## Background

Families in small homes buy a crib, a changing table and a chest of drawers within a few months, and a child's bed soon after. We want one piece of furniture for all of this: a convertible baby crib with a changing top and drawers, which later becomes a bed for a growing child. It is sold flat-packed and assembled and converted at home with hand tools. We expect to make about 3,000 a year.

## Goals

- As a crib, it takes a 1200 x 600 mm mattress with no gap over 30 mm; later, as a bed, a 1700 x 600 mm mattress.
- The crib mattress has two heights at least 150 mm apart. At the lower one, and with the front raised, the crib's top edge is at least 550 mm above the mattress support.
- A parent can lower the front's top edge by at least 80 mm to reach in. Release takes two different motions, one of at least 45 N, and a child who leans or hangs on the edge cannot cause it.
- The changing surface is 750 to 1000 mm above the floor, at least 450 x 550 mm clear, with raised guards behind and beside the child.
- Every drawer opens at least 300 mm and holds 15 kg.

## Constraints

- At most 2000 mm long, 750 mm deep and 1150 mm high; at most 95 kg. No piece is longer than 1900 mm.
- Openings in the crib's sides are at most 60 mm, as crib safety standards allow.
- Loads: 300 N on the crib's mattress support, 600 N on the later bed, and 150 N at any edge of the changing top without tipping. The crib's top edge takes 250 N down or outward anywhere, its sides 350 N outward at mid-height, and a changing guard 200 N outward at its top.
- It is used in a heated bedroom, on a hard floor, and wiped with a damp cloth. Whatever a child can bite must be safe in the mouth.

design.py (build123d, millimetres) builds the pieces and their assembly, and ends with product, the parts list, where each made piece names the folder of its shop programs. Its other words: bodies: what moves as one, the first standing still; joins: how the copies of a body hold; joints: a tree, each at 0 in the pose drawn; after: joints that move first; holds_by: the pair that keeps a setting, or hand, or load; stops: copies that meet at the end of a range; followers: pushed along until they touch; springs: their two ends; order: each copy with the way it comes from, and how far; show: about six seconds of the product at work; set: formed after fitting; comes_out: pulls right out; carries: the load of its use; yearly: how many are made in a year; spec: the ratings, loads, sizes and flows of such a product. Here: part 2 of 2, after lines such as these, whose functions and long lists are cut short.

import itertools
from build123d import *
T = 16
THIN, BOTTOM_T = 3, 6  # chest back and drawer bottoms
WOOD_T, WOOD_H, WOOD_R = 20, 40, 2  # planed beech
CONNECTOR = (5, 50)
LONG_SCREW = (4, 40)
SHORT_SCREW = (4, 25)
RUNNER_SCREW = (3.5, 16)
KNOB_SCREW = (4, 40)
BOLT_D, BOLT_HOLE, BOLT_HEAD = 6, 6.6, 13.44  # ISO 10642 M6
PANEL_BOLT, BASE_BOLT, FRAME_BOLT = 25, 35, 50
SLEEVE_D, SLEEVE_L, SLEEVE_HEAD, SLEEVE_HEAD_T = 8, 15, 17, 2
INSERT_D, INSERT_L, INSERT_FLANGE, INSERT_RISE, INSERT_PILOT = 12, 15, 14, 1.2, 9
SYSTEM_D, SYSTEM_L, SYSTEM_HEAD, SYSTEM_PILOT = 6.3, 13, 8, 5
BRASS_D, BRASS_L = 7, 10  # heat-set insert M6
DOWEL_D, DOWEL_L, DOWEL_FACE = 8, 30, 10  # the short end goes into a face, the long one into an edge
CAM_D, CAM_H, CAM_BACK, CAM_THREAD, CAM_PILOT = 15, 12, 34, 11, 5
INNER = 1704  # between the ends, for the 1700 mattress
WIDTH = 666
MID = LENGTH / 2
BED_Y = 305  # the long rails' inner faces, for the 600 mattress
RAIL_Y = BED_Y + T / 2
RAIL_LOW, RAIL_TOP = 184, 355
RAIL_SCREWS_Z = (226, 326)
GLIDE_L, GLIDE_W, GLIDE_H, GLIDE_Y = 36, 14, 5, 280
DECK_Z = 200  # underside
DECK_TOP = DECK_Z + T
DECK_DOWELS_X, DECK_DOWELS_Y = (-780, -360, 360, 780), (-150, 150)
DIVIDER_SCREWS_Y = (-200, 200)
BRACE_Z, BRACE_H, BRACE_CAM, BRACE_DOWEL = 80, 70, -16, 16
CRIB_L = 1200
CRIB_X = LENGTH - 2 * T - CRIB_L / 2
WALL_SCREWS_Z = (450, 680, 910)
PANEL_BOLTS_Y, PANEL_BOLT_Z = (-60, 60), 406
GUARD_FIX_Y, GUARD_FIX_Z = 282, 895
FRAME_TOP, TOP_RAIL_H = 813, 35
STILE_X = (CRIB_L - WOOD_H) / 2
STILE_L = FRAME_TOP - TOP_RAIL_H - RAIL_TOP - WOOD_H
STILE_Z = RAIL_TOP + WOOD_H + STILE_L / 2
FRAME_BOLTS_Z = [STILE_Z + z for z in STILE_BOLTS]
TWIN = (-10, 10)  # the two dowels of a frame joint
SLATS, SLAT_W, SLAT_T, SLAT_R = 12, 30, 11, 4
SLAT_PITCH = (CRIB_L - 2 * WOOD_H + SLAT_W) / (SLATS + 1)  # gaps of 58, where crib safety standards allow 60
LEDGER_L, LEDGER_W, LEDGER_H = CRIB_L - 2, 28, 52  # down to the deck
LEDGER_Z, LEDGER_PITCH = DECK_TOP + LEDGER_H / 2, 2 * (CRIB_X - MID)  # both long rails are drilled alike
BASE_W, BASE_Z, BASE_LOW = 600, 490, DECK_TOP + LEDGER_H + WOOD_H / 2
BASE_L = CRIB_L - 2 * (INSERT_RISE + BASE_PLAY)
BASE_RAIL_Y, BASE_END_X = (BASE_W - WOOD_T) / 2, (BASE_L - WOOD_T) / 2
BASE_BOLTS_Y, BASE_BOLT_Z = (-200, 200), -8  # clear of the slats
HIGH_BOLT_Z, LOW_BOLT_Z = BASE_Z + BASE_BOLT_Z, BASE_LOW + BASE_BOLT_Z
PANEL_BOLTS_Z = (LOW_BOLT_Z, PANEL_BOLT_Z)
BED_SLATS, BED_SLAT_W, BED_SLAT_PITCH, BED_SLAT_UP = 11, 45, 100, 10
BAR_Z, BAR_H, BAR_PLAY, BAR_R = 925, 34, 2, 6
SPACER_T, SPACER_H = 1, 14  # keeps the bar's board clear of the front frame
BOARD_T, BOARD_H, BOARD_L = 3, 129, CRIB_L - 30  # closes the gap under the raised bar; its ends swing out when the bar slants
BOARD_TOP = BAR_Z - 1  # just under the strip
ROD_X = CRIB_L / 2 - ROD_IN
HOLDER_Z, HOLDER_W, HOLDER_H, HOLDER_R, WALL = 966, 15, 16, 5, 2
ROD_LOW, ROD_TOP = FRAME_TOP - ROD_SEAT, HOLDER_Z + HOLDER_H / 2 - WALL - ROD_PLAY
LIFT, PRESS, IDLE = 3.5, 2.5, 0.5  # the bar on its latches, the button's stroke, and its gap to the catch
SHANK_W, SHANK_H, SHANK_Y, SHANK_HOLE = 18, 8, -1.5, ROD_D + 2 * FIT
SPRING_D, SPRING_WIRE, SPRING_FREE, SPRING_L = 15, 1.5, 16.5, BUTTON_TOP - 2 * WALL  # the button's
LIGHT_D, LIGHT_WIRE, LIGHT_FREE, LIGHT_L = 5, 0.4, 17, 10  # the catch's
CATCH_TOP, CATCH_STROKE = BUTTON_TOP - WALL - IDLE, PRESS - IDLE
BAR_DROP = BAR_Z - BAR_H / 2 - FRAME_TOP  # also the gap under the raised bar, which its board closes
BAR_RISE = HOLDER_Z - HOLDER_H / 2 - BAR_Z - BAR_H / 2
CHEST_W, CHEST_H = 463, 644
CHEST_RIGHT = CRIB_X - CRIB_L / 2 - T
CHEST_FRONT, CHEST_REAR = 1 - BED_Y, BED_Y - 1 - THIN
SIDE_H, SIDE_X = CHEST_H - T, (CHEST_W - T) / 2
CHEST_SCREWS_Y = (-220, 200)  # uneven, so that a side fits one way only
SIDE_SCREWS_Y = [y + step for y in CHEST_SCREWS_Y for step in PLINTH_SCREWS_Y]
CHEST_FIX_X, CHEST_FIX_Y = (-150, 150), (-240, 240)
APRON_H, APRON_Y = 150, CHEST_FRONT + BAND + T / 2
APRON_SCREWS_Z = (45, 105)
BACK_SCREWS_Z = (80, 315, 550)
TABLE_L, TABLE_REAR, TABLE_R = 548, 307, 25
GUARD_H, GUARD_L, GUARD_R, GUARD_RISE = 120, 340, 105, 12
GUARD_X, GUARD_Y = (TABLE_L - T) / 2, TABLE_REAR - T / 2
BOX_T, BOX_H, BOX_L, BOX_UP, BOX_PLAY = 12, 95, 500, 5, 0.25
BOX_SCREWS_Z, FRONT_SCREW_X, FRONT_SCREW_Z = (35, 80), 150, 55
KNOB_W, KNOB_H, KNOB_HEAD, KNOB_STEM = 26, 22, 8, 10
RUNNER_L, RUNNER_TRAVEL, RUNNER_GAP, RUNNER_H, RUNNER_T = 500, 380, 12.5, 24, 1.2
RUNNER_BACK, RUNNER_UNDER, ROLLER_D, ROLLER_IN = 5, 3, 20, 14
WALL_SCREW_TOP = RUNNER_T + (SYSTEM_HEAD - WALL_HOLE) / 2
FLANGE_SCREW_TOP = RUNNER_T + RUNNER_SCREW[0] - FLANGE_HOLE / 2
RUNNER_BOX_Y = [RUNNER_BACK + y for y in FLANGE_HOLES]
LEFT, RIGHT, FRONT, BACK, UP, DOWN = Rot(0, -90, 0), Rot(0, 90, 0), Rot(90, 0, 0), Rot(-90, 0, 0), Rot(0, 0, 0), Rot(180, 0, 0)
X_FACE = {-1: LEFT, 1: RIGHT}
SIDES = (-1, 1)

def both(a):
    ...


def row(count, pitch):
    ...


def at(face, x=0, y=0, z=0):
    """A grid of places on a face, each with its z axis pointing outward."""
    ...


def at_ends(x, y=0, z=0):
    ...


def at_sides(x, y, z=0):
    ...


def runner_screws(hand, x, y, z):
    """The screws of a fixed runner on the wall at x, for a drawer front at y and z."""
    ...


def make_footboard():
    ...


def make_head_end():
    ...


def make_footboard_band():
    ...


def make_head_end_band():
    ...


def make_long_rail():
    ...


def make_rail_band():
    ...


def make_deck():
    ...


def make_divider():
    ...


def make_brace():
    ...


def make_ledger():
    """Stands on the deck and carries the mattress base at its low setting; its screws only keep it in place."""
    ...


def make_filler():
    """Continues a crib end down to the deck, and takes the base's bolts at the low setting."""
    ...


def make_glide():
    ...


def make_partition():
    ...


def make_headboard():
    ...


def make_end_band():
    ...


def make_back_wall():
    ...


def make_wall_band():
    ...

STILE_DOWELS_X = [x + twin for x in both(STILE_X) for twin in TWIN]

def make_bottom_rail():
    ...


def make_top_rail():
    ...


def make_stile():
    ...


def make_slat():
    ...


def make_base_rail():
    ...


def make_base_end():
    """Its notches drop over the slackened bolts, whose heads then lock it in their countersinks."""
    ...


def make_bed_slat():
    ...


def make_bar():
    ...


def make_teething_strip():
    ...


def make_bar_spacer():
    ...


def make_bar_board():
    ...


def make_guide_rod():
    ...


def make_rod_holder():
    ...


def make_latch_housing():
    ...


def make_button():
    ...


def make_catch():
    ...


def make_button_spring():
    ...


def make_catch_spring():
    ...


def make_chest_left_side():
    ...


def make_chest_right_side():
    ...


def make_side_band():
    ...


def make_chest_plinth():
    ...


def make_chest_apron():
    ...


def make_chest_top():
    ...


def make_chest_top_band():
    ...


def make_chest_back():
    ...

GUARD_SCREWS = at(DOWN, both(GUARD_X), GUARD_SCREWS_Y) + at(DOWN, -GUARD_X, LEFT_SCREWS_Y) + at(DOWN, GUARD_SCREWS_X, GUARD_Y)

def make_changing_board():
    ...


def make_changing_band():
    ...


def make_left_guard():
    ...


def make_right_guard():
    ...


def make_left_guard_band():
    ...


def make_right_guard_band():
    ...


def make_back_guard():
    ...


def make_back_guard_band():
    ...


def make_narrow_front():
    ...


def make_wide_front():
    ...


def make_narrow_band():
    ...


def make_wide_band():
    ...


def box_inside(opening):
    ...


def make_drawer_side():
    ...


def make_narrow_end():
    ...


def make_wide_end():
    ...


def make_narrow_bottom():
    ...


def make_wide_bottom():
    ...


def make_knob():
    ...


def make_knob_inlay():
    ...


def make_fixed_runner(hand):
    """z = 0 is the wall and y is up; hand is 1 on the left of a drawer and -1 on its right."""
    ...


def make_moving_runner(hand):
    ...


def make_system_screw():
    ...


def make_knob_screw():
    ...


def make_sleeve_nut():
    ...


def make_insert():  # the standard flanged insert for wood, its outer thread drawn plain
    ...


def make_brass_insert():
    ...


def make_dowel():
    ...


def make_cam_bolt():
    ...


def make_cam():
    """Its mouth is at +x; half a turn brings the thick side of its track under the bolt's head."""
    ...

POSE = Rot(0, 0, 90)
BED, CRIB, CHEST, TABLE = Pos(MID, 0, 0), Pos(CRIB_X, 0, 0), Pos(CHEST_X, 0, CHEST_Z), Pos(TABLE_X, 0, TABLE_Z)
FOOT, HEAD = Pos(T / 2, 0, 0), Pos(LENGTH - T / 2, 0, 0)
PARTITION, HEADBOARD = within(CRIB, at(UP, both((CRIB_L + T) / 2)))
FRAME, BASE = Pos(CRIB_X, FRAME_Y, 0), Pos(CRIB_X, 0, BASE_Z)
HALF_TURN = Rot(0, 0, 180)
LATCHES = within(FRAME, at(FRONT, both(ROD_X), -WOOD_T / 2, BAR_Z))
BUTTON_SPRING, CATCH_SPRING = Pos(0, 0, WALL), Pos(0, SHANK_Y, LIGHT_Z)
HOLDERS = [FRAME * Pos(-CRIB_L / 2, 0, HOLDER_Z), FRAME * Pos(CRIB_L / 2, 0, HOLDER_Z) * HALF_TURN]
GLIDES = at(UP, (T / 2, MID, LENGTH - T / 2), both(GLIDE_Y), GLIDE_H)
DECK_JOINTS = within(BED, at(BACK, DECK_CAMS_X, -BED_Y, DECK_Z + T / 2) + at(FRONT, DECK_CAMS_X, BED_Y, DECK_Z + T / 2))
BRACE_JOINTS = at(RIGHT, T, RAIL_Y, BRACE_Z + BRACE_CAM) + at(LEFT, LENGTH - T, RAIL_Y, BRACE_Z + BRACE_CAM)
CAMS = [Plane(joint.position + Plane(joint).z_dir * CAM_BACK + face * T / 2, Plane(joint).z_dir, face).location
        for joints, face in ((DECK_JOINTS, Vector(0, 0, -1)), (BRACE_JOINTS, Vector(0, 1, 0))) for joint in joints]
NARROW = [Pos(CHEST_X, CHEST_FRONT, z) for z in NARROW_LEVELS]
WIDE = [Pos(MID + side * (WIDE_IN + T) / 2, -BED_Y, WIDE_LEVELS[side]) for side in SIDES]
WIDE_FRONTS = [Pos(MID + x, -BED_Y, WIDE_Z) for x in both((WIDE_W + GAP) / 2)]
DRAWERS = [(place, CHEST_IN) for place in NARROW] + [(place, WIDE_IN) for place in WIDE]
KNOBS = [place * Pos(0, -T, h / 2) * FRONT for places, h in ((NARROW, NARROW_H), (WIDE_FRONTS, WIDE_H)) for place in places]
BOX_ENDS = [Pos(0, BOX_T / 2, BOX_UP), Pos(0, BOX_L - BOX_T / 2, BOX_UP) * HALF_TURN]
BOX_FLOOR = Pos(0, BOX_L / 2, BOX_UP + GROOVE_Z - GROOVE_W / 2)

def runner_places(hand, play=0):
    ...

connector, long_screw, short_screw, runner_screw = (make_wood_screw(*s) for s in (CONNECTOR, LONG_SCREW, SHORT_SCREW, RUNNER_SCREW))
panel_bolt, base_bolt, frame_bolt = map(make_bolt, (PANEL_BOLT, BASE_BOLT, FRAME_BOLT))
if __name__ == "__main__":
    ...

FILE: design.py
    sleeve_nut, dowel = make_sleeve_nut(), Pos(0, 0, DOWEL_FACE - DOWEL_L / 2) * make_dowel()

    def copies(piece, places, frame=Pos()):
        return [frame * place * piece for place in places]

    assembly = Compound(children=[
        FOOT * make_footboard(),  # Footboard-1
        FOOT * make_footboard_band(),  # Footboard band-1
        HEAD * make_head_end(),  # Head end-1
        HEAD * make_head_end_band(),  # Head end band-1

        *copies(make_long_rail(), at(UP, MID, -RAIL_Y, RAIL_LOW) + at(HALF_TURN, MID, RAIL_Y, RAIL_LOW)),  # Long rail
        *copies(make_rail_band(), at(UP, MID, both(RAIL_Y), RAIL_TOP)),  # Rail band
        Pos(MID, 0, DECK_Z) * make_deck(),  # Deck-1
        BED * make_divider(),  # Divider-1
        Pos(MID, RAIL_Y, BRACE_Z) * make_brace(),  # Brace-1
        *copies(make_ledger(), at(UP, CRIB_X, LEDGER_W / 2 - BED_Y, LEDGER_Z) + at(HALF_TURN, CRIB_X, BED_Y - LEDGER_W / 2, LEDGER_Z)),  # Ledger
        *copies(long_screw, at_sides(row(3, LEDGER_PITCH), LEDGER_W - BED_Y), Pos(CRIB_X, 0, LEDGER_Z)),  # Ledger screw
        *copies(make_filler(), [PARTITION, HEADBOARD * HALF_TURN]),  # Filler
        *copies(make_glide(), [place * Rot(0, 0, 90) for place in GLIDES]),  # Glide
        *copies(short_screw, [place * Pos(0, 0, 1 - GLIDE_H) * DOWN for place in GLIDES]),  # Glide screw
        *copies(connector, at_ends(MID, both(RAIL_Y), RAIL_SCREWS_Z), BED),  # Rail screw
        *copies(connector, at(UP, 0, DIVIDER_SCREWS_Y, DECK_TOP) + at(BACK, 0, BED_Y + T, BRACE_Z), BED),  # Divider screw
        *copies(dowel, at_sides(DECK_DOWELS_X, BED_Y, DECK_Z + T / 2) + at_ends(INNER / 2, DECK_DOWELS_Y, DECK_Z + T / 2), BED),  # Deck dowel
        *copies(dowel, at_ends(INNER / 2, RAIL_Y, BRACE_Z + BRACE_DOWEL), BED),  # Brace dowel
        *copies(make_cam_bolt(), DECK_JOINTS + BRACE_JOINTS),  # Cam bolt
        *copies(make_cam(), CAMS),  # Cam
        PARTITION * make_partition(),  # Partition-1
        HEADBOARD * make_headboard(),  # Headboard-1
        *copies(make_end_band(), [PARTITION, HEADBOARD]),  # End band
        Pos(CRIB_X, RAIL_Y, 0) * make_back_wall(),  # Back wall-1
        Pos(CRIB_X, RAIL_Y, 0) * make_wall_band(),  # Wall band-1
        *copies(connector, at_ends(CRIB_L / 2 + T, RAIL_Y, WALL_SCREWS_Z), CRIB),  # Wall screw
        *copies(panel_bolt, at_ends(-CRIB_L / 2, PANEL_BOLTS_Y, PANEL_BOLTS_Z), CRIB),  # Panel bolt, thread lock
        *copies(sleeve_nut, at_ends(CRIB_L / 2 + 2 * T, PANEL_BOLTS_Y, PANEL_BOLTS_Z), CRIB),  # Panel nut
        FRAME * Pos(0, 0, RAIL_TOP + WOOD_H / 2) * make_bottom_rail(),  # Bottom rail-1
        FRAME * Pos(0, 0, FRAME_TOP - TOP_RAIL_H / 2) * DOWN * make_top_rail(),  # Top rail-1
        *copies(make_stile(), at(UP, both(STILE_X), 0, STILE_Z), FRAME),  # Stile
        *copies(make_slat(), at(UP, row(SLATS, SLAT_PITCH), 0, STILE_Z), FRAME),  # Slat
        *copies(dowel, at(DOWN, STILE_DOWELS_X, 0, STILE_Z - STILE_L / 2) + at(UP, STILE_DOWELS_X, 0, STILE_Z + STILE_L / 2), FRAME),  # Frame dowel
        *copies(frame_bolt, at_ends(CRIB_L / 2 + T, 0, FRAME_BOLTS_Z), FRAME),  # Frame bolt, thread lock
        *copies(sleeve_nut, at_ends(WOOD_H - CRIB_L / 2, 0, FRAME_BOLTS_Z), FRAME),  # Frame nut
        *copies(make_base_rail(), at(UP, y=-BASE_RAIL_Y) + at(HALF_TURN, y=BASE_RAIL_Y), BASE),  # Base rail
        *copies(make_base_end(), at(UP, -BASE_END_X) + at(HALF_TURN, BASE_END_X), BASE),  # Base end
        *copies(make_bed_slat(), at(UP, row(BED_SLATS, BED_SLAT_PITCH), 0, BED_SLAT_UP), BASE),  # Bed slat
        *copies(dowel, at_sides(both(BASE_END_X), BASE_W / 2 - WOOD_T, TWIN), BASE),  # Base dowel
        *copies(base_bolt, at_ends(WOOD_T - BASE_L / 2, BASE_BOLTS_Y, BASE_BOLT_Z), BASE),  # Base bolt
        *copies(make_insert(), [place for z in (HIGH_BOLT_Z, LOW_BOLT_Z) for place in at_ends(-CRIB_L / 2, BASE_BOLTS_Y, z)], CRIB),  # Base insert
        FRAME * Pos(0, 0, BAR_Z) * make_bar(),  # Bar-1
        FRAME * Pos(0, 0, BAR_Z) * make_teething_strip(),  # Teething strip-1

        FRAME * Pos(0, (WOOD_T + SPACER_T) / 2, BOARD_TOP) * make_bar_spacer(),  # Bar spacer-1
        FRAME * Pos(0, (WOOD_T + BOARD_T) / 2 + SPACER_T, BOARD_TOP - BOARD_H / 2) * make_bar_board(),  # Bar board-1
        *copies(make_latch_housing(), LATCHES),  # Latch housing
        *copies(make_button(), LATCHES),  # Button
        *copies(make_button_spring(), [place * BUTTON_SPRING for place in LATCHES]),  # Button spring
        *copies(make_catch(), [place * Pos(0, SHANK_Y, 0) for place in LATCHES]),  # Catch
        *copies(make_catch_spring(), [place * CATCH_SPRING for place in LATCHES]),  # Catch spring
        *copies(make_guide_rod(), at(UP, both(ROD_X), 0, ROD_LOW), FRAME),  # Guide rod
        *copies(make_rod_holder(), HOLDERS),  # Rod holder
        *copies(make_brass_insert(), [place * LEFT for place in HOLDERS]),  # Holder insert
        *copies(panel_bolt, at_ends(CRIB_L / 2 + T, 0, HOLDER_Z), FRAME),  # Holder bolt, thread lock
        CHEST * Pos(-SIDE_X, 0, 0) * make_chest_left_side(),  # Chest left side-1
        CHEST * Pos(SIDE_X, 0, 0) * make_chest_right_side(),  # Chest right side-1
        *copies(make_side_band(), at(UP, both(SIDE_X), CHEST_FRONT), CHEST),  # Side band
        *copies(make_chest_plinth(), at(UP, y=CHEST_SCREWS_Y), CHEST),  # Chest plinth
        CHEST * Pos(0, APRON_Y, 0) * make_chest_apron(),  # Chest apron-1
        *copies(connector, at_ends(CHEST_W / 2, APRON_Y, APRON_SCREWS_Z), CHEST),  # Apron screw
        CHEST * Pos(0, 0, SIDE_H) * make_chest_top(),  # Chest top-1
        CHEST * Pos(0, 0, SIDE_H) * make_chest_top_band(),  # Chest top band-1
        CHEST * Pos(0, CHEST_REAR, 0) * make_chest_back(),  # Chest back-1
        *copies(connector, at_ends(CHEST_W / 2, SIDE_SCREWS_Y, T / 2) + at(UP, both(SIDE_X), CHEST_SCREWS_Y, CHEST_H), CHEST),  # Chest screw
        *copies(short_screw, at(BACK, both(SIDE_X), CHEST_REAR + THIN, BACK_SCREWS_Z), CHEST),  # Back screw
        *copies(panel_bolt, at(UP, CHEST_FIX_X, CHEST_SCREWS_Y, T), CHEST),  # Deck bolt
        *copies(sleeve_nut, at(DOWN, CHEST_FIX_X, CHEST_SCREWS_Y, -T), CHEST),  # Deck nut
        TABLE * make_changing_board(),  # Changing board-1
        TABLE * make_changing_band(),  # Changing band-1
        TABLE * Pos(-GUARD_X, 0, T) * make_left_guard(),  # Left guard-1
        TABLE * Pos(GUARD_X, 0, T) * make_right_guard(),  # Right guard-1

        TABLE * Pos(-GUARD_X, 0, T) * make_left_guard_band(),  # Left guard band-1
        TABLE * Pos(GUARD_X, 0, T) * make_right_guard_band(),  # Right guard band-1
        TABLE * Pos(0, GUARD_Y, T) * make_back_guard(),  # Back guard-1
        TABLE * Pos(0, GUARD_Y, T) * make_back_guard_band(),  # Back guard band-1
        *copies(connector, GUARD_SCREWS + at_ends(TABLE_L / 2, GUARD_Y, T + GUARD_H / 2), TABLE),  # Guard screw
        *copies(panel_bolt, at(UP, CHEST_FIX_X, CHEST_FIX_Y, CHEST_H + T), CHEST),  # Top bolt
        *copies(sleeve_nut, at(DOWN, CHEST_FIX_X, CHEST_FIX_Y, SIDE_H), CHEST),  # Top nut
        Pos(CHEST_RIGHT + T, GUARD_FIX_Y, GUARD_FIX_Z) * RIGHT * short_screw,  # Partition screw-1
        *copies(make_narrow_front(), NARROW),  # Narrow front
        *copies(make_narrow_band(), NARROW),  # Narrow band
        *copies(make_narrow_end(), [place * end for place in NARROW for end in BOX_ENDS]),  # Narrow end
        *copies(make_narrow_bottom(), [place * BOX_FLOOR for place in NARROW]),  # Narrow bottom
        *copies(make_wide_front(), WIDE_FRONTS),  # Wide front
        *copies(make_wide_band(), WIDE_FRONTS),  # Wide band
        *copies(make_wide_end(), [place * end for place in WIDE for end in BOX_ENDS]),  # Wide end
        *copies(make_wide_bottom(), [place * BOX_FLOOR for place in WIDE]),  # Wide bottom
        *copies(make_drawer_side(), [place * Pos(s * (box_inside(w) + BOX_T) / 2, BOX_L / 2, BOX_UP) * Rot(0, 0, s * 90) for place, w in DRAWERS for s in SIDES]),  # Drawer side
        *copies(long_screw, [place * Pos(0, 0, BOX_UP) * p for place, w in DRAWERS for p in at_ends(box_inside(w) / 2 + BOX_T, (BOX_T / 2, BOX_L - BOX_T / 2), BOX_SCREWS_Z)]),  # Box screw
        *copies(short_screw, [place * p for place in NARROW + WIDE_FRONTS for p in at(BACK, both(FRONT_SCREW_X), BOX_T, BOX_UP + FRONT_SCREW_Z)]),  # Front screw
        *copies(make_knob(), KNOBS),  # Knob
        *copies(make_knob_inlay(), [place * Pos(0, 0, KNOB_H) for place in KNOBS]),  # Knob inlay
        *copies(make_knob_screw(), [place * Pos(0, 0, -T - BOX_T) * DOWN for place in KNOBS]),  # Knob screw
        *copies(make_fixed_runner(1), runner_places(1)),  # Left wall runner
        *copies(make_fixed_runner(-1), runner_places(-1)),  # Right wall runner
        *copies(make_moving_runner(1), runner_places(1, BOX_PLAY)),  # Left drawer runner
        *copies(make_moving_runner(-1), runner_places(-1, BOX_PLAY)),  # Right drawer runner
        *copies(make_system_screw(), [place * p for place, w in DRAWERS for hand in (1, -1) for p in runner_screws(hand, hand * (WALL_SCREW_TOP - w / 2), 0, 0)]),  # Wall runner screw
        *copies(runner_screw, [place * p for place, w in DRAWERS for p in at(DOWN, both((box_inside(w) + BOX_T) / 2), RUNNER_BOX_Y, BOX_UP - FLANGE_SCREW_TOP)]),  # Drawer runner screw
    ]).move(POSE)


CREAM, BROWN, STAINED, DARK = "#dccfa5 plastic", "#6e2a14 plastic", "#83422a paint", "#2e1810 plastic"


def made(material, finish, *names):
    return {name: {"folder": name.lower().replace(" ", "_"), "material": material, "finish": finish} for name in names}


def bought(spec, *names, **more):
    return {name: {"bought": spec, **more} for name in names}


def wood_screws(screw, *names):
    return bought("WOOD %gx%g" % screw, *names)


def named(piece, first, last=None):
    return [f"{piece}-{k}" for k in range(first, (last or first) + 1)]


def batch(piece, size, k):
    return named(piece, k * size + 1, (k + 1) * size)


def point(place):
    return [round(v, 3) for v in (POSE * place).position]


def way(face, length=1):
    return [round(v * length, 3) for v in Plane(POSE * face).z_dir]


def put(names, face=UP, travel=60, **more):
    """One step of assembly: the copies come in from the side that the face looks to."""
    return {"put": names if isinstance(names, list) else [names], "from": way(face), "travel": travel, **more}


def pair(piece, first, count, faces, travel=60):
    """Two steps: so many copies from one side, and the next as many from the other."""
    return [put(named(piece, first + k * count, first + (k + 1) * count - 1), face, travel) for k, face in enumerate(faces)]


def group(name, steps, face=UP, travel=60, **more):
    return [{"group": name, "steps": steps}, put("@" + name, face, travel, **more)]


def faced(piece, trim, face, trim_face=UP):
    """A piece comes with its band or inlay already glued on."""
    return group(f"{piece} with trim", [put(piece), put(trim, trim_face)], face)


def copies_in(steps):
    return [copy for step in steps for copy in step.get("put") or copies_in(step["steps"]) if copy[0] != "@"]


def wall_runner(k, hand):
    name = "Left wall runner" if hand == 1 else "Right wall runner"
    return [put(f"{name}-{k + 1}", X_FACE[hand]), put(batch("Wall runner screw", 3, 2 * k + (hand < 0)), X_FACE[hand], 20)]


def glides(k):
    return [put(batch("Glide", 2, k), DOWN), put(batch("Glide screw", 2, k), DOWN)]


def lock_cam(k):
    return put(f"Cam-{k + 1}", CAMS[k], 20, turn={"at": point(CAMS[k]), "axis": way(CAMS[k]), "angle": 180})


def drawer_steps(k):
    kind, n = ("Narrow", k) if k < 3 else ("Wide", k - 3)
    ends, sides, screws = batch(f"{kind} end", 2, n), batch("Drawer side", 2, k), batch("Box screw", 8, k)
    return [
        put(f"{kind} bottom-{n + 1}"), put(ends[0], FRONT), put(ends[1], BACK),
        put(sides[0], LEFT), put(screws[:4], LEFT), put(sides[1], RIGHT), put(screws[4:], RIGHT),
        put([f"Left drawer runner-{k + 1}", f"Right drawer runner-{k + 1}"], DOWN), put(batch("Drawer runner screw", 6, k), DOWN),
        *faced(f"{kind} front-{n + 1}", f"{kind} band-{n + 1}", FRONT, FRONT), put(batch("Front screw", 2, k), BACK),
        *faced(f"Knob-{k + 1}", f"Knob inlay-{k + 1}", FRONT, FRONT), put(f"Knob screw-{k + 1}", BACK),
    ]


def latch_steps(k):
    return [put(f"Latch housing-{k}"), *group(f"catch {k}", [put(f"Catch-{k}"), put(f"Catch spring-{k}")], FRONT),
            put(f"Button spring-{k}", FRONT), put(f"Button-{k}", FRONT)]


def spring(name, seat, length, moving):
    return [{"copy": f"{name}-{k}", "from": ["latches", point(place * seat)], "to": [body, point(place * seat * Pos(0, 0, length))]}
            for k, (body, place) in enumerate(zip(moving, LATCHES), 1)]


UNHOOK = RUNNER_L - 2 * ROLLER_IN - ROLLER_D - 2  # how far a drawer is out when its rear rollers can be lifted
BUTTONS, CATCHES = ["left button", "right button"], ["left catch", "right catch"]
LIFTED, PRESSED = {"lift": LIFT}, dict.fromkeys(BUTTONS, PRESS)
DRAWER_NAMES = ["low drawer", "middle drawer", "top drawer", "left drawer", "right drawer"]
ENDS, FRONT_BACK = (LEFT, RIGHT), (FRONT, BACK)

product = {
    "name": "Convertible crib with chest and changing top",
    "yearly": 3000,
    "pieces": {
        **made("plywood", CREAM, "Footboard", "Head end", "Long rail", "Partition", "Headboard", "Back wall",
               "Chest left side", "Chest right side"),  # poplar, 450 kg/m3
        **made("MDF", CREAM, "Filler", "Chest apron", "Chest back", "Left guard", "Right guard", "Narrow front", "Wide front"),
        **made("plywood", STAINED, "Bar board"),
        **made("plywood", "plywood", "Deck", "Divider", "Brace", "Chest plinth", "Narrow end", "Wide end", "Narrow bottom", "Wide bottom", "Drawer side"),
        **made("MDF", BROWN, "Chest top", "Changing board", "Back guard"),
        **made("ABS", "#7a2f17 plastic", "Footboard band", "Head end band", "Rail band", "End band", "Wall band", "Side band", "Left guard band", "Right guard band", "Narrow band", "Wide band"),
        **made("ABS", BROWN, "Chest top band", "Changing band", "Back guard band"),
        **made("beech", STAINED, "Bottom rail", "Top rail", "Stile", "Slat", "Bar", "Bar spacer", "Base rail", "Ledger"),  # stain under clear lacquer
        **made("beech", "beech", "Base end", "Bed slat"),
        **made("PVC", "clear", "Teething strip"),  # a food grade, free of phthalates
        **made("PA6", DARK, "Rod holder"),
        "Latch housing": {"folder": "latch_housing", "material": "PA6", "finish": DARK, "set": True},
        **made("acetal (POM)", DARK, "Button"),
        **made("PP", "black plastic", "Glide"),
        **made("ABS", "#5c2a22 plastic", "Knob inlay"),
        **made("steel C45", "nickel", "Guide rod"),  # bright drawn, with no lead where a child may bite
        **made("stainless steel 304", "stainless steel", "Button spring", "Catch", "Catch spring"),
        "Knob": {"folder": "knob", "material": "zinc", "finish": "nickel"},
        **wood_screws(CONNECTOR, "Rail screw", "Divider screw", "Wall screw", "Chest screw", "Apron screw", "Guard screw"),
        **wood_screws(LONG_SCREW, "Ledger screw", "Box screw"),
        **wood_screws(SHORT_SCREW, "Glide screw", "Back screw", "Partition screw", "Front screw"),
        **wood_screws(RUNNER_SCREW, "Drawer runner screw"),
        **bought("system screw 6.3 x 13, countersunk head 8, for a 5 mm hole", "Wall runner screw", material="zinc steel", finish="zinc steel", grams=2.3,
                 threads=[{"male": True, "d": SYSTEM_D, "pitch": -2.2, "from": [0, 0, -1], "to": [0, 0, -SYSTEM_L]}]),
        **bought(f"ISO10642 M6x{PANEL_BOLT}", "Panel bolt, thread lock"),
        **bought(f"ISO10642 M6x{PANEL_BOLT}", "Holder bolt, thread lock", "Deck bolt", "Top bolt", finish="zinc steel"),
        **bought(f"ISO10642 M6x{BASE_BOLT}", "Base bolt", finish="zinc steel"),
        **bought(f"ISO10642 M6x{FRAME_BOLT}", "Frame bolt, thread lock", finish="zinc steel"),
        **bought(f"INSERT M6x{BRASS_L}", "Holder insert"),
        **bought("ISO7045 M%gx%g" % KNOB_SCREW, "Knob screw"),
        **bought("sleeve nut M6 x 15, flat head 17, hexagon socket 4, steel", "Panel nut", "Frame nut", "Deck nut", "Top nut", material="mild steel S235", finish="zinc steel", grams=6.9,
                 threads=[{"male": False, "d": BOLT_D, "pitch": 1, "from": [0, 0, -SLEEVE_L], "to": [0, 0, -3]}]),
        **bought("screw-in wood insert M6 x 15, outer thread 12, flange 14, for a 9 mm hole", "Base insert", material="zinc alloy", finish="zinc", grams=2.6,
                 threads=[{"male": False, "d": BOLT_D, "pitch": 1, "from": [0, 0, INSERT_RISE - INSERT_L], "to": [0, 0, INSERT_RISE - 4]},
                          {"male": True, "d": INSERT_D, "pitch": -3.5, "from": [0, 0, 0], "to": [0, 0, INSERT_RISE - INSERT_L]}]),
        **bought("wood dowel 8 x 30, beech, plain", "Deck dowel", "Brace dowel", "Frame dowel", "Base dowel", material="beech", finish="beech", grams=1),
        **bought("cabinet cam fitting 15 x 12, board 16, for bolt 24 or 34, zinc", "Cam", material="zinc", finish="zinc", grams=7.4),
        **bought("cam connector bolt 34, wood thread, 5 mm hole, for 15 mm cam", "Cam bolt", material="zinc steel", finish="zinc steel", grams=8.7,
                 threads=[{"male": True, "d": 6.2, "pitch": -2.2, "from": [0, 0, 0], "to": [0, 0, -CAM_THREAD]}]),
        **{f"{hand.title()} {part} runner": {"bought": f"roller drawer runner 500, {hand}, opens 380, 25 kg a pair", "material": "mild steel S235", "finish": "white coated", "grams": grams}
           for hand in ("left", "right") for part, grams in (("wall", 231), ("drawer", 216))},  # each rail is one with its nylon roller
    },
    "bodies": {
        "bed": ["Deck-1"],
        "latches": [copy for piece in ("Latch housing", "Button spring", "Catch spring") for copy in named(piece, 1, 2)],
        "bar": ["Bar-1", "Teething strip-1", "Bar spacer-1", "Bar board-1"],
        **{name: [f"Button-{k}"] for k, name in enumerate(BUTTONS, 1)},
        **{name: [f"Catch-{k}"] for k, name in enumerate(CATCHES, 1)},
        **{name: copies_in(drawer_steps(k)) for k, name in enumerate(DRAWER_NAMES)},
    },
    "joins": [
        *[[f"{board}-{k}", f"{band}-{k}", "glue"] for board, band, count in (
            ("Footboard", "Footboard band", 1), ("Head end", "Head end band", 1), ("Long rail", "Rail band", 2), ("Back wall", "Wall band", 1),
            ("Chest top", "Chest top band", 1), ("Changing board", "Changing band", 1), ("Back guard", "Back guard band", 1),
            ("Narrow front", "Narrow band", 3), ("Wide front", "Wide band", 2), ("Knob", "Knob inlay", 5)) for k in range(1, count + 1)],
        *[[f"{board}-1", band, "glue"] for board, band in (
            ("Partition", "End band-1"), ("Headboard", "End band-2"), ("Chest left side", "Side band-1"), ("Chest right side", "Side band-2"),
            ("Left guard", "Left guard band-1"), ("Right guard", "Right guard band-1"))],
        *[[slat, rail, "glue"] for slat in named("Slat", 1, SLATS) for rail in ("Bottom rail-1", "Top rail-1")],
        *[[slat, rail, "glue"] for slat in named("Bed slat", 1, BED_SLATS) for rail in named("Base rail", 1, 2)],
        *[[f"Frame dowel-{k + 1}", piece, "glue"] for k in range(8) for piece in (("Bottom rail-1", "Top rail-1")[k // 4], f"Stile-{k // 2 % 2 + 1}")],
        *[[f"Base dowel-{k + 1}", piece, "glue"] for k in range(8) for piece in (f"Base rail-{k // 4 + 1}", f"Base end-{k // 2 % 2 + 1}")],
        *[[dowel, "Deck-1", "glue"] for dowel in named("Deck dowel", 1, 12)],
        *[[dowel, "Brace-1", "glue"] for dowel in named("Brace dowel", 1, 2)],
        ["Teething strip-1", "Bar-1", "snap"],
        ["Bar spacer-1", "Bar-1", "glue"],
        ["Bar board-1", "Bar spacer-1", "glue"],
        *[[f"Holder insert-{k}", f"Rod holder-{k}", "press"] for k in (1, 2)],
    ],
    "joints": [
        {"name": "drop", "type": "slide", "on": "bed", "moves": "latches", "at": point(FRAME * Pos(0, 0, BAR_Z)), "axis": way(DOWN), "range": [LIFT - BAR_RISE, LIFT + BAR_DROP],
         "after": LIFTED | PRESSED, "holds_by": ["Catch-1", "Guide rod-1"]},  # the other catch holds its end in the same way
        {"name": "lift", "type": "slide", "on": "latches", "moves": "bar", "at": point(FRAME * Pos(0, 0, BAR_Z)), "axis": way(UP), "range": [0, LIFT], "holds_by": "hand"},
        *[{"name": name, "type": "slide", "on": "latches", "moves": name, "at": point(place), "axis": way(BACK), "range": [0, PRESS], "after": LIFTED} for name, place in zip(BUTTONS, LATCHES)],
        *[{"name": name, "type": "slide", "on": "latches", "moves": name, "at": point(place), "axis": way(BACK), "range": [0, CATCH_STROKE]} for name, place in zip(CATCHES, LATCHES)],
        *[{"name": name, "type": "slide", "on": "bed", "moves": name, "at": point(place), "axis": way(FRONT), "range": [0, RUNNER_TRAVEL], "comes_out": True}
          for name, place in zip(DRAWER_NAMES, NARROW + WIDE)],  # a drawer stops at its runners' bumps, and comes out only when lifted
    ],
    "followers": [{"joint": name, "between": [f"Catch-{k}", f"Button-{k}"], "toward": -1} for k, name in enumerate(CATCHES, 1)],
    "stops": [
        {"joint": "drop", "at": LIFT + BAR_DROP, "between": ["Bar-1", "Top rail-1"]},
        {"joint": "drop", "at": LIFT - BAR_RISE, "between": ["Bar-1", "Rod holder-1"]},
        *[{"joint": "lift", "at": end, "between": ["Bar-1", "Latch housing-1"]} for end in (0, LIFT)],
        *[{"joint": name, "at": end, "between": [f"Button-{k}", f"Latch housing-{k}"]} for k, name in enumerate(BUTTONS, 1) for end in (0, PRESS)],
        *[{"joint": name, "at": 0, "between": [f"Catch-{k}", f"Guide rod-{k}"]} for k, name in enumerate(CATCHES, 1)],
        *[{"joint": name, "at": 0, "between": [f"Narrow front-{k}", "Side band-1"]} for k, name in enumerate(DRAWER_NAMES[:3], 1)],
        *[{"joint": name, "at": 0, "between": [f"Wide front-{k}", "Divider-1"]} for k, name in enumerate(DRAWER_NAMES[3:], 1)],
    ],
    "springs": spring("Button spring", BUTTON_SPRING, SPRING_L, BUTTONS) + spring("Catch spring", CATCH_SPRING, LIGHT_L, CATCHES),
    "order": [
        put("Deck-1"), *pair("Deck dowel", 1, 4, FRONT_BACK), *pair("Deck dowel", 9, 2, ENDS),
        *group("divider", [put("Divider-1"), *glides(1), *wall_runner(3, -1), *wall_runner(4, 1)], DOWN),
        put(named("Divider screw", 1, 2)),

        *group("front rail", [put("Long rail-1"), put("Rail band-1"), put(named("Cam bolt", 1, 2), BACK), put("Ledger-1", BACK), put(named("Ledger screw", 4, 6), BACK)], FRONT),
        *group("rear rail", [put("Long rail-2"), put("Rail band-2"), put(named("Cam bolt", 3, 4), FRONT), put("Ledger-2", FRONT), put(named("Ledger screw", 1, 3), FRONT)], BACK),
        *map(lock_cam, range(4)),
        put("Brace-1", BACK), put("Divider screw-3", BACK), *pair("Brace dowel", 1, 1, ENDS),
        *group("foot", [put("Footboard-1"), put("Footboard band-1", LEFT), *glides(0), *wall_runner(3, 1), put("Cam bolt-5", RIGHT)], LEFT),
        *group("head", [put("Head end-1"), put("Head end band-1", RIGHT), *glides(2), *wall_runner(4, -1), put("Cam bolt-6", LEFT)], RIGHT),
        *pair("Rail screw", 1, 4, ENDS), lock_cam(4), lock_cam(5),
        *group("head filler", [put("Filler-2"), put(named("Base insert", 5, 6), LEFT)], UP, 160),
        *group("headboard", [put("Headboard-1"), put("End band-2", RIGHT), put(named("Base insert", 1, 2), LEFT)]),
        put(named("Panel nut", 5, 8), RIGHT), put(named("Panel bolt, thread lock", 1, 4), LEFT),
        *faced("Back wall-1", "Wall band-1", UP),
        *group("front frame", [put("Bottom rail-1"), put(named("Frame dowel", 1, 4)), put(named("Stile", 1, 2) + named("Slat", 1, SLATS)), put(named("Frame dowel", 5, 8)), put("Top rail-1")]),
        *group("partition", [put("Partition-1"), put("End band-1", LEFT), put(named("Base insert", 3, 4), RIGHT)], LEFT),
        *pair("Wall screw", 1, 3, ENDS), *pair("Frame nut", 1, 2, ENDS, 20), *pair("Frame bolt, thread lock", 1, 2, ENDS),
        *group("drop bar", [put("Bar-1"), put("Teething strip-1"), put("Bar spacer-1", BACK), put("Bar board-1", BACK), *[step for k in (1, 2) for step in group(f"latch {k}", latch_steps(k), FRONT)],
                            *[put(f"Guide rod-{k}", UP, 150, aside={f"Catch-{k}": way(BACK, CATCH_STROKE)}) for k in (1, 2)]], UP, 220),
        *[step for k in (1, 2) for step in group(f"holder {k}", [put(f"Rod holder-{k}"), put(f"Holder insert-{k}", ENDS[k - 1])])],
        *pair("Holder bolt, thread lock", 1, 1, ENDS),
        *group("foot filler", [put("Filler-1"), put(named("Base insert", 7, 8), RIGHT)], LEFT),
        *group("chest", [
            put([*named("Chest plinth", 1, 2), "Chest apron-1"]), *faced("Chest left side-1", "Side band-1", LEFT, FRONT), *faced("Chest right side-1", "Side band-2", RIGHT, FRONT),
            *pair("Chest screw", 1, 4, ENDS), *pair("Apron screw", 1, 2, ENDS), *[step for k in range(3) for hand in SIDES for step in wall_runner(k, hand)],
            *faced("Chest top-1", "Chest top band-1", UP), put(named("Chest screw", 9, 12)), put("Chest back-1", BACK), put(named("Back screw", 1, 6), BACK)], UP, 800),
        put(named("Deck nut", 1, 4), DOWN), {"put": named("Deck bolt", 1, 4), "path": [way(UP, 200), way(FRONT, WIDTH)]},
        {"put": named("Panel nut", 1, 4), "path": [way(LEFT, 60), way(UP, 200), way(FRONT, WIDTH)]}, put(named("Panel bolt, thread lock", 5, 8), RIGHT),
        *group("changing top", [*faced("Changing board-1", "Changing band-1", UP), *faced("Back guard-1", "Back guard band-1", UP),
                                *faced("Left guard-1", "Left guard band-1", UP), *faced("Right guard-1", "Right guard band-1", UP),
                                put(named("Guard screw", 1, 18), DOWN), *pair("Guard screw", 19, 1, ENDS)], UP, 160),
        put(named("Top nut", 1, 4), DOWN), put(named("Top bolt", 1, 4)), put("Partition screw-1", RIGHT),
        *group("mattress base", [put("Base rail-1"), put(named("Base dowel", 1, 4), BACK), put(named("Base end", 1, 2) + named("Bed slat", 1, BED_SLATS), BACK),
                                 put(named("Base dowel", 5, 8), BACK), put("Base rail-2", BACK)], UP, 560),
        *pair("Base bolt", 1, 2, ENDS, 40),
        *[step for k, name in enumerate(DRAWER_NAMES)
          for step in ({"group": name, "steps": drawer_steps(k)}, {"put": ["@" + name], "path": [way(FRONT, UNHOOK), way(UP, RUNNER_H + 0.5), way(FRONT, 80)]})],
    ],
    "show": [
        {"move": LIFTED, "seconds": 0.3},
        {"move": PRESSED, "seconds": 0.3},
        {"move": {"drop": LIFT + BAR_DROP}, "seconds": 1},
        {"move": {"top drawer": 300, "right drawer": RUNNER_TRAVEL}, "seconds": 1.2},
        {"move": {"top drawer": 0, "right drawer": 0, "low drawer": 300, "left drawer": 300, "middle drawer": 150}, "seconds": 1.2},
        {"move": {"low drawer": 0, "left drawer": 0, "middle drawer": 0, "drop": 0}, "seconds": 1.4},
        {"move": dict.fromkeys(BUTTONS, 0), "seconds": 0.3},
        {"move": {"lift": 0}, "seconds": 0.3},
    ],
    # The deck carries its load as a junior bed, with crib, chest and ledgers taken off
    "carries": [{"on": named("Bed slat", 4, 8), "newtons": 300}, {"on": ["Changing board-1"], "newtons": 150}, {"on": ["Deck-1"], "newtons": 600},
                {"on": named("Ledger", 1, 2), "newtons": 600}],
    "spec": {"size": [676, 1798, 1013], "loads": [
        {"on": "Bar-1", "newtons": 250, "way": way(DOWN)}, {"on": "Bar-1", "newtons": 250, "way": way(FRONT)},
        {"on": "Slat-6", "newtons": 353, "way": way(FRONT)}, {"on": "Left guard-1", "newtons": 200, "way": way(LEFT)}]},
}
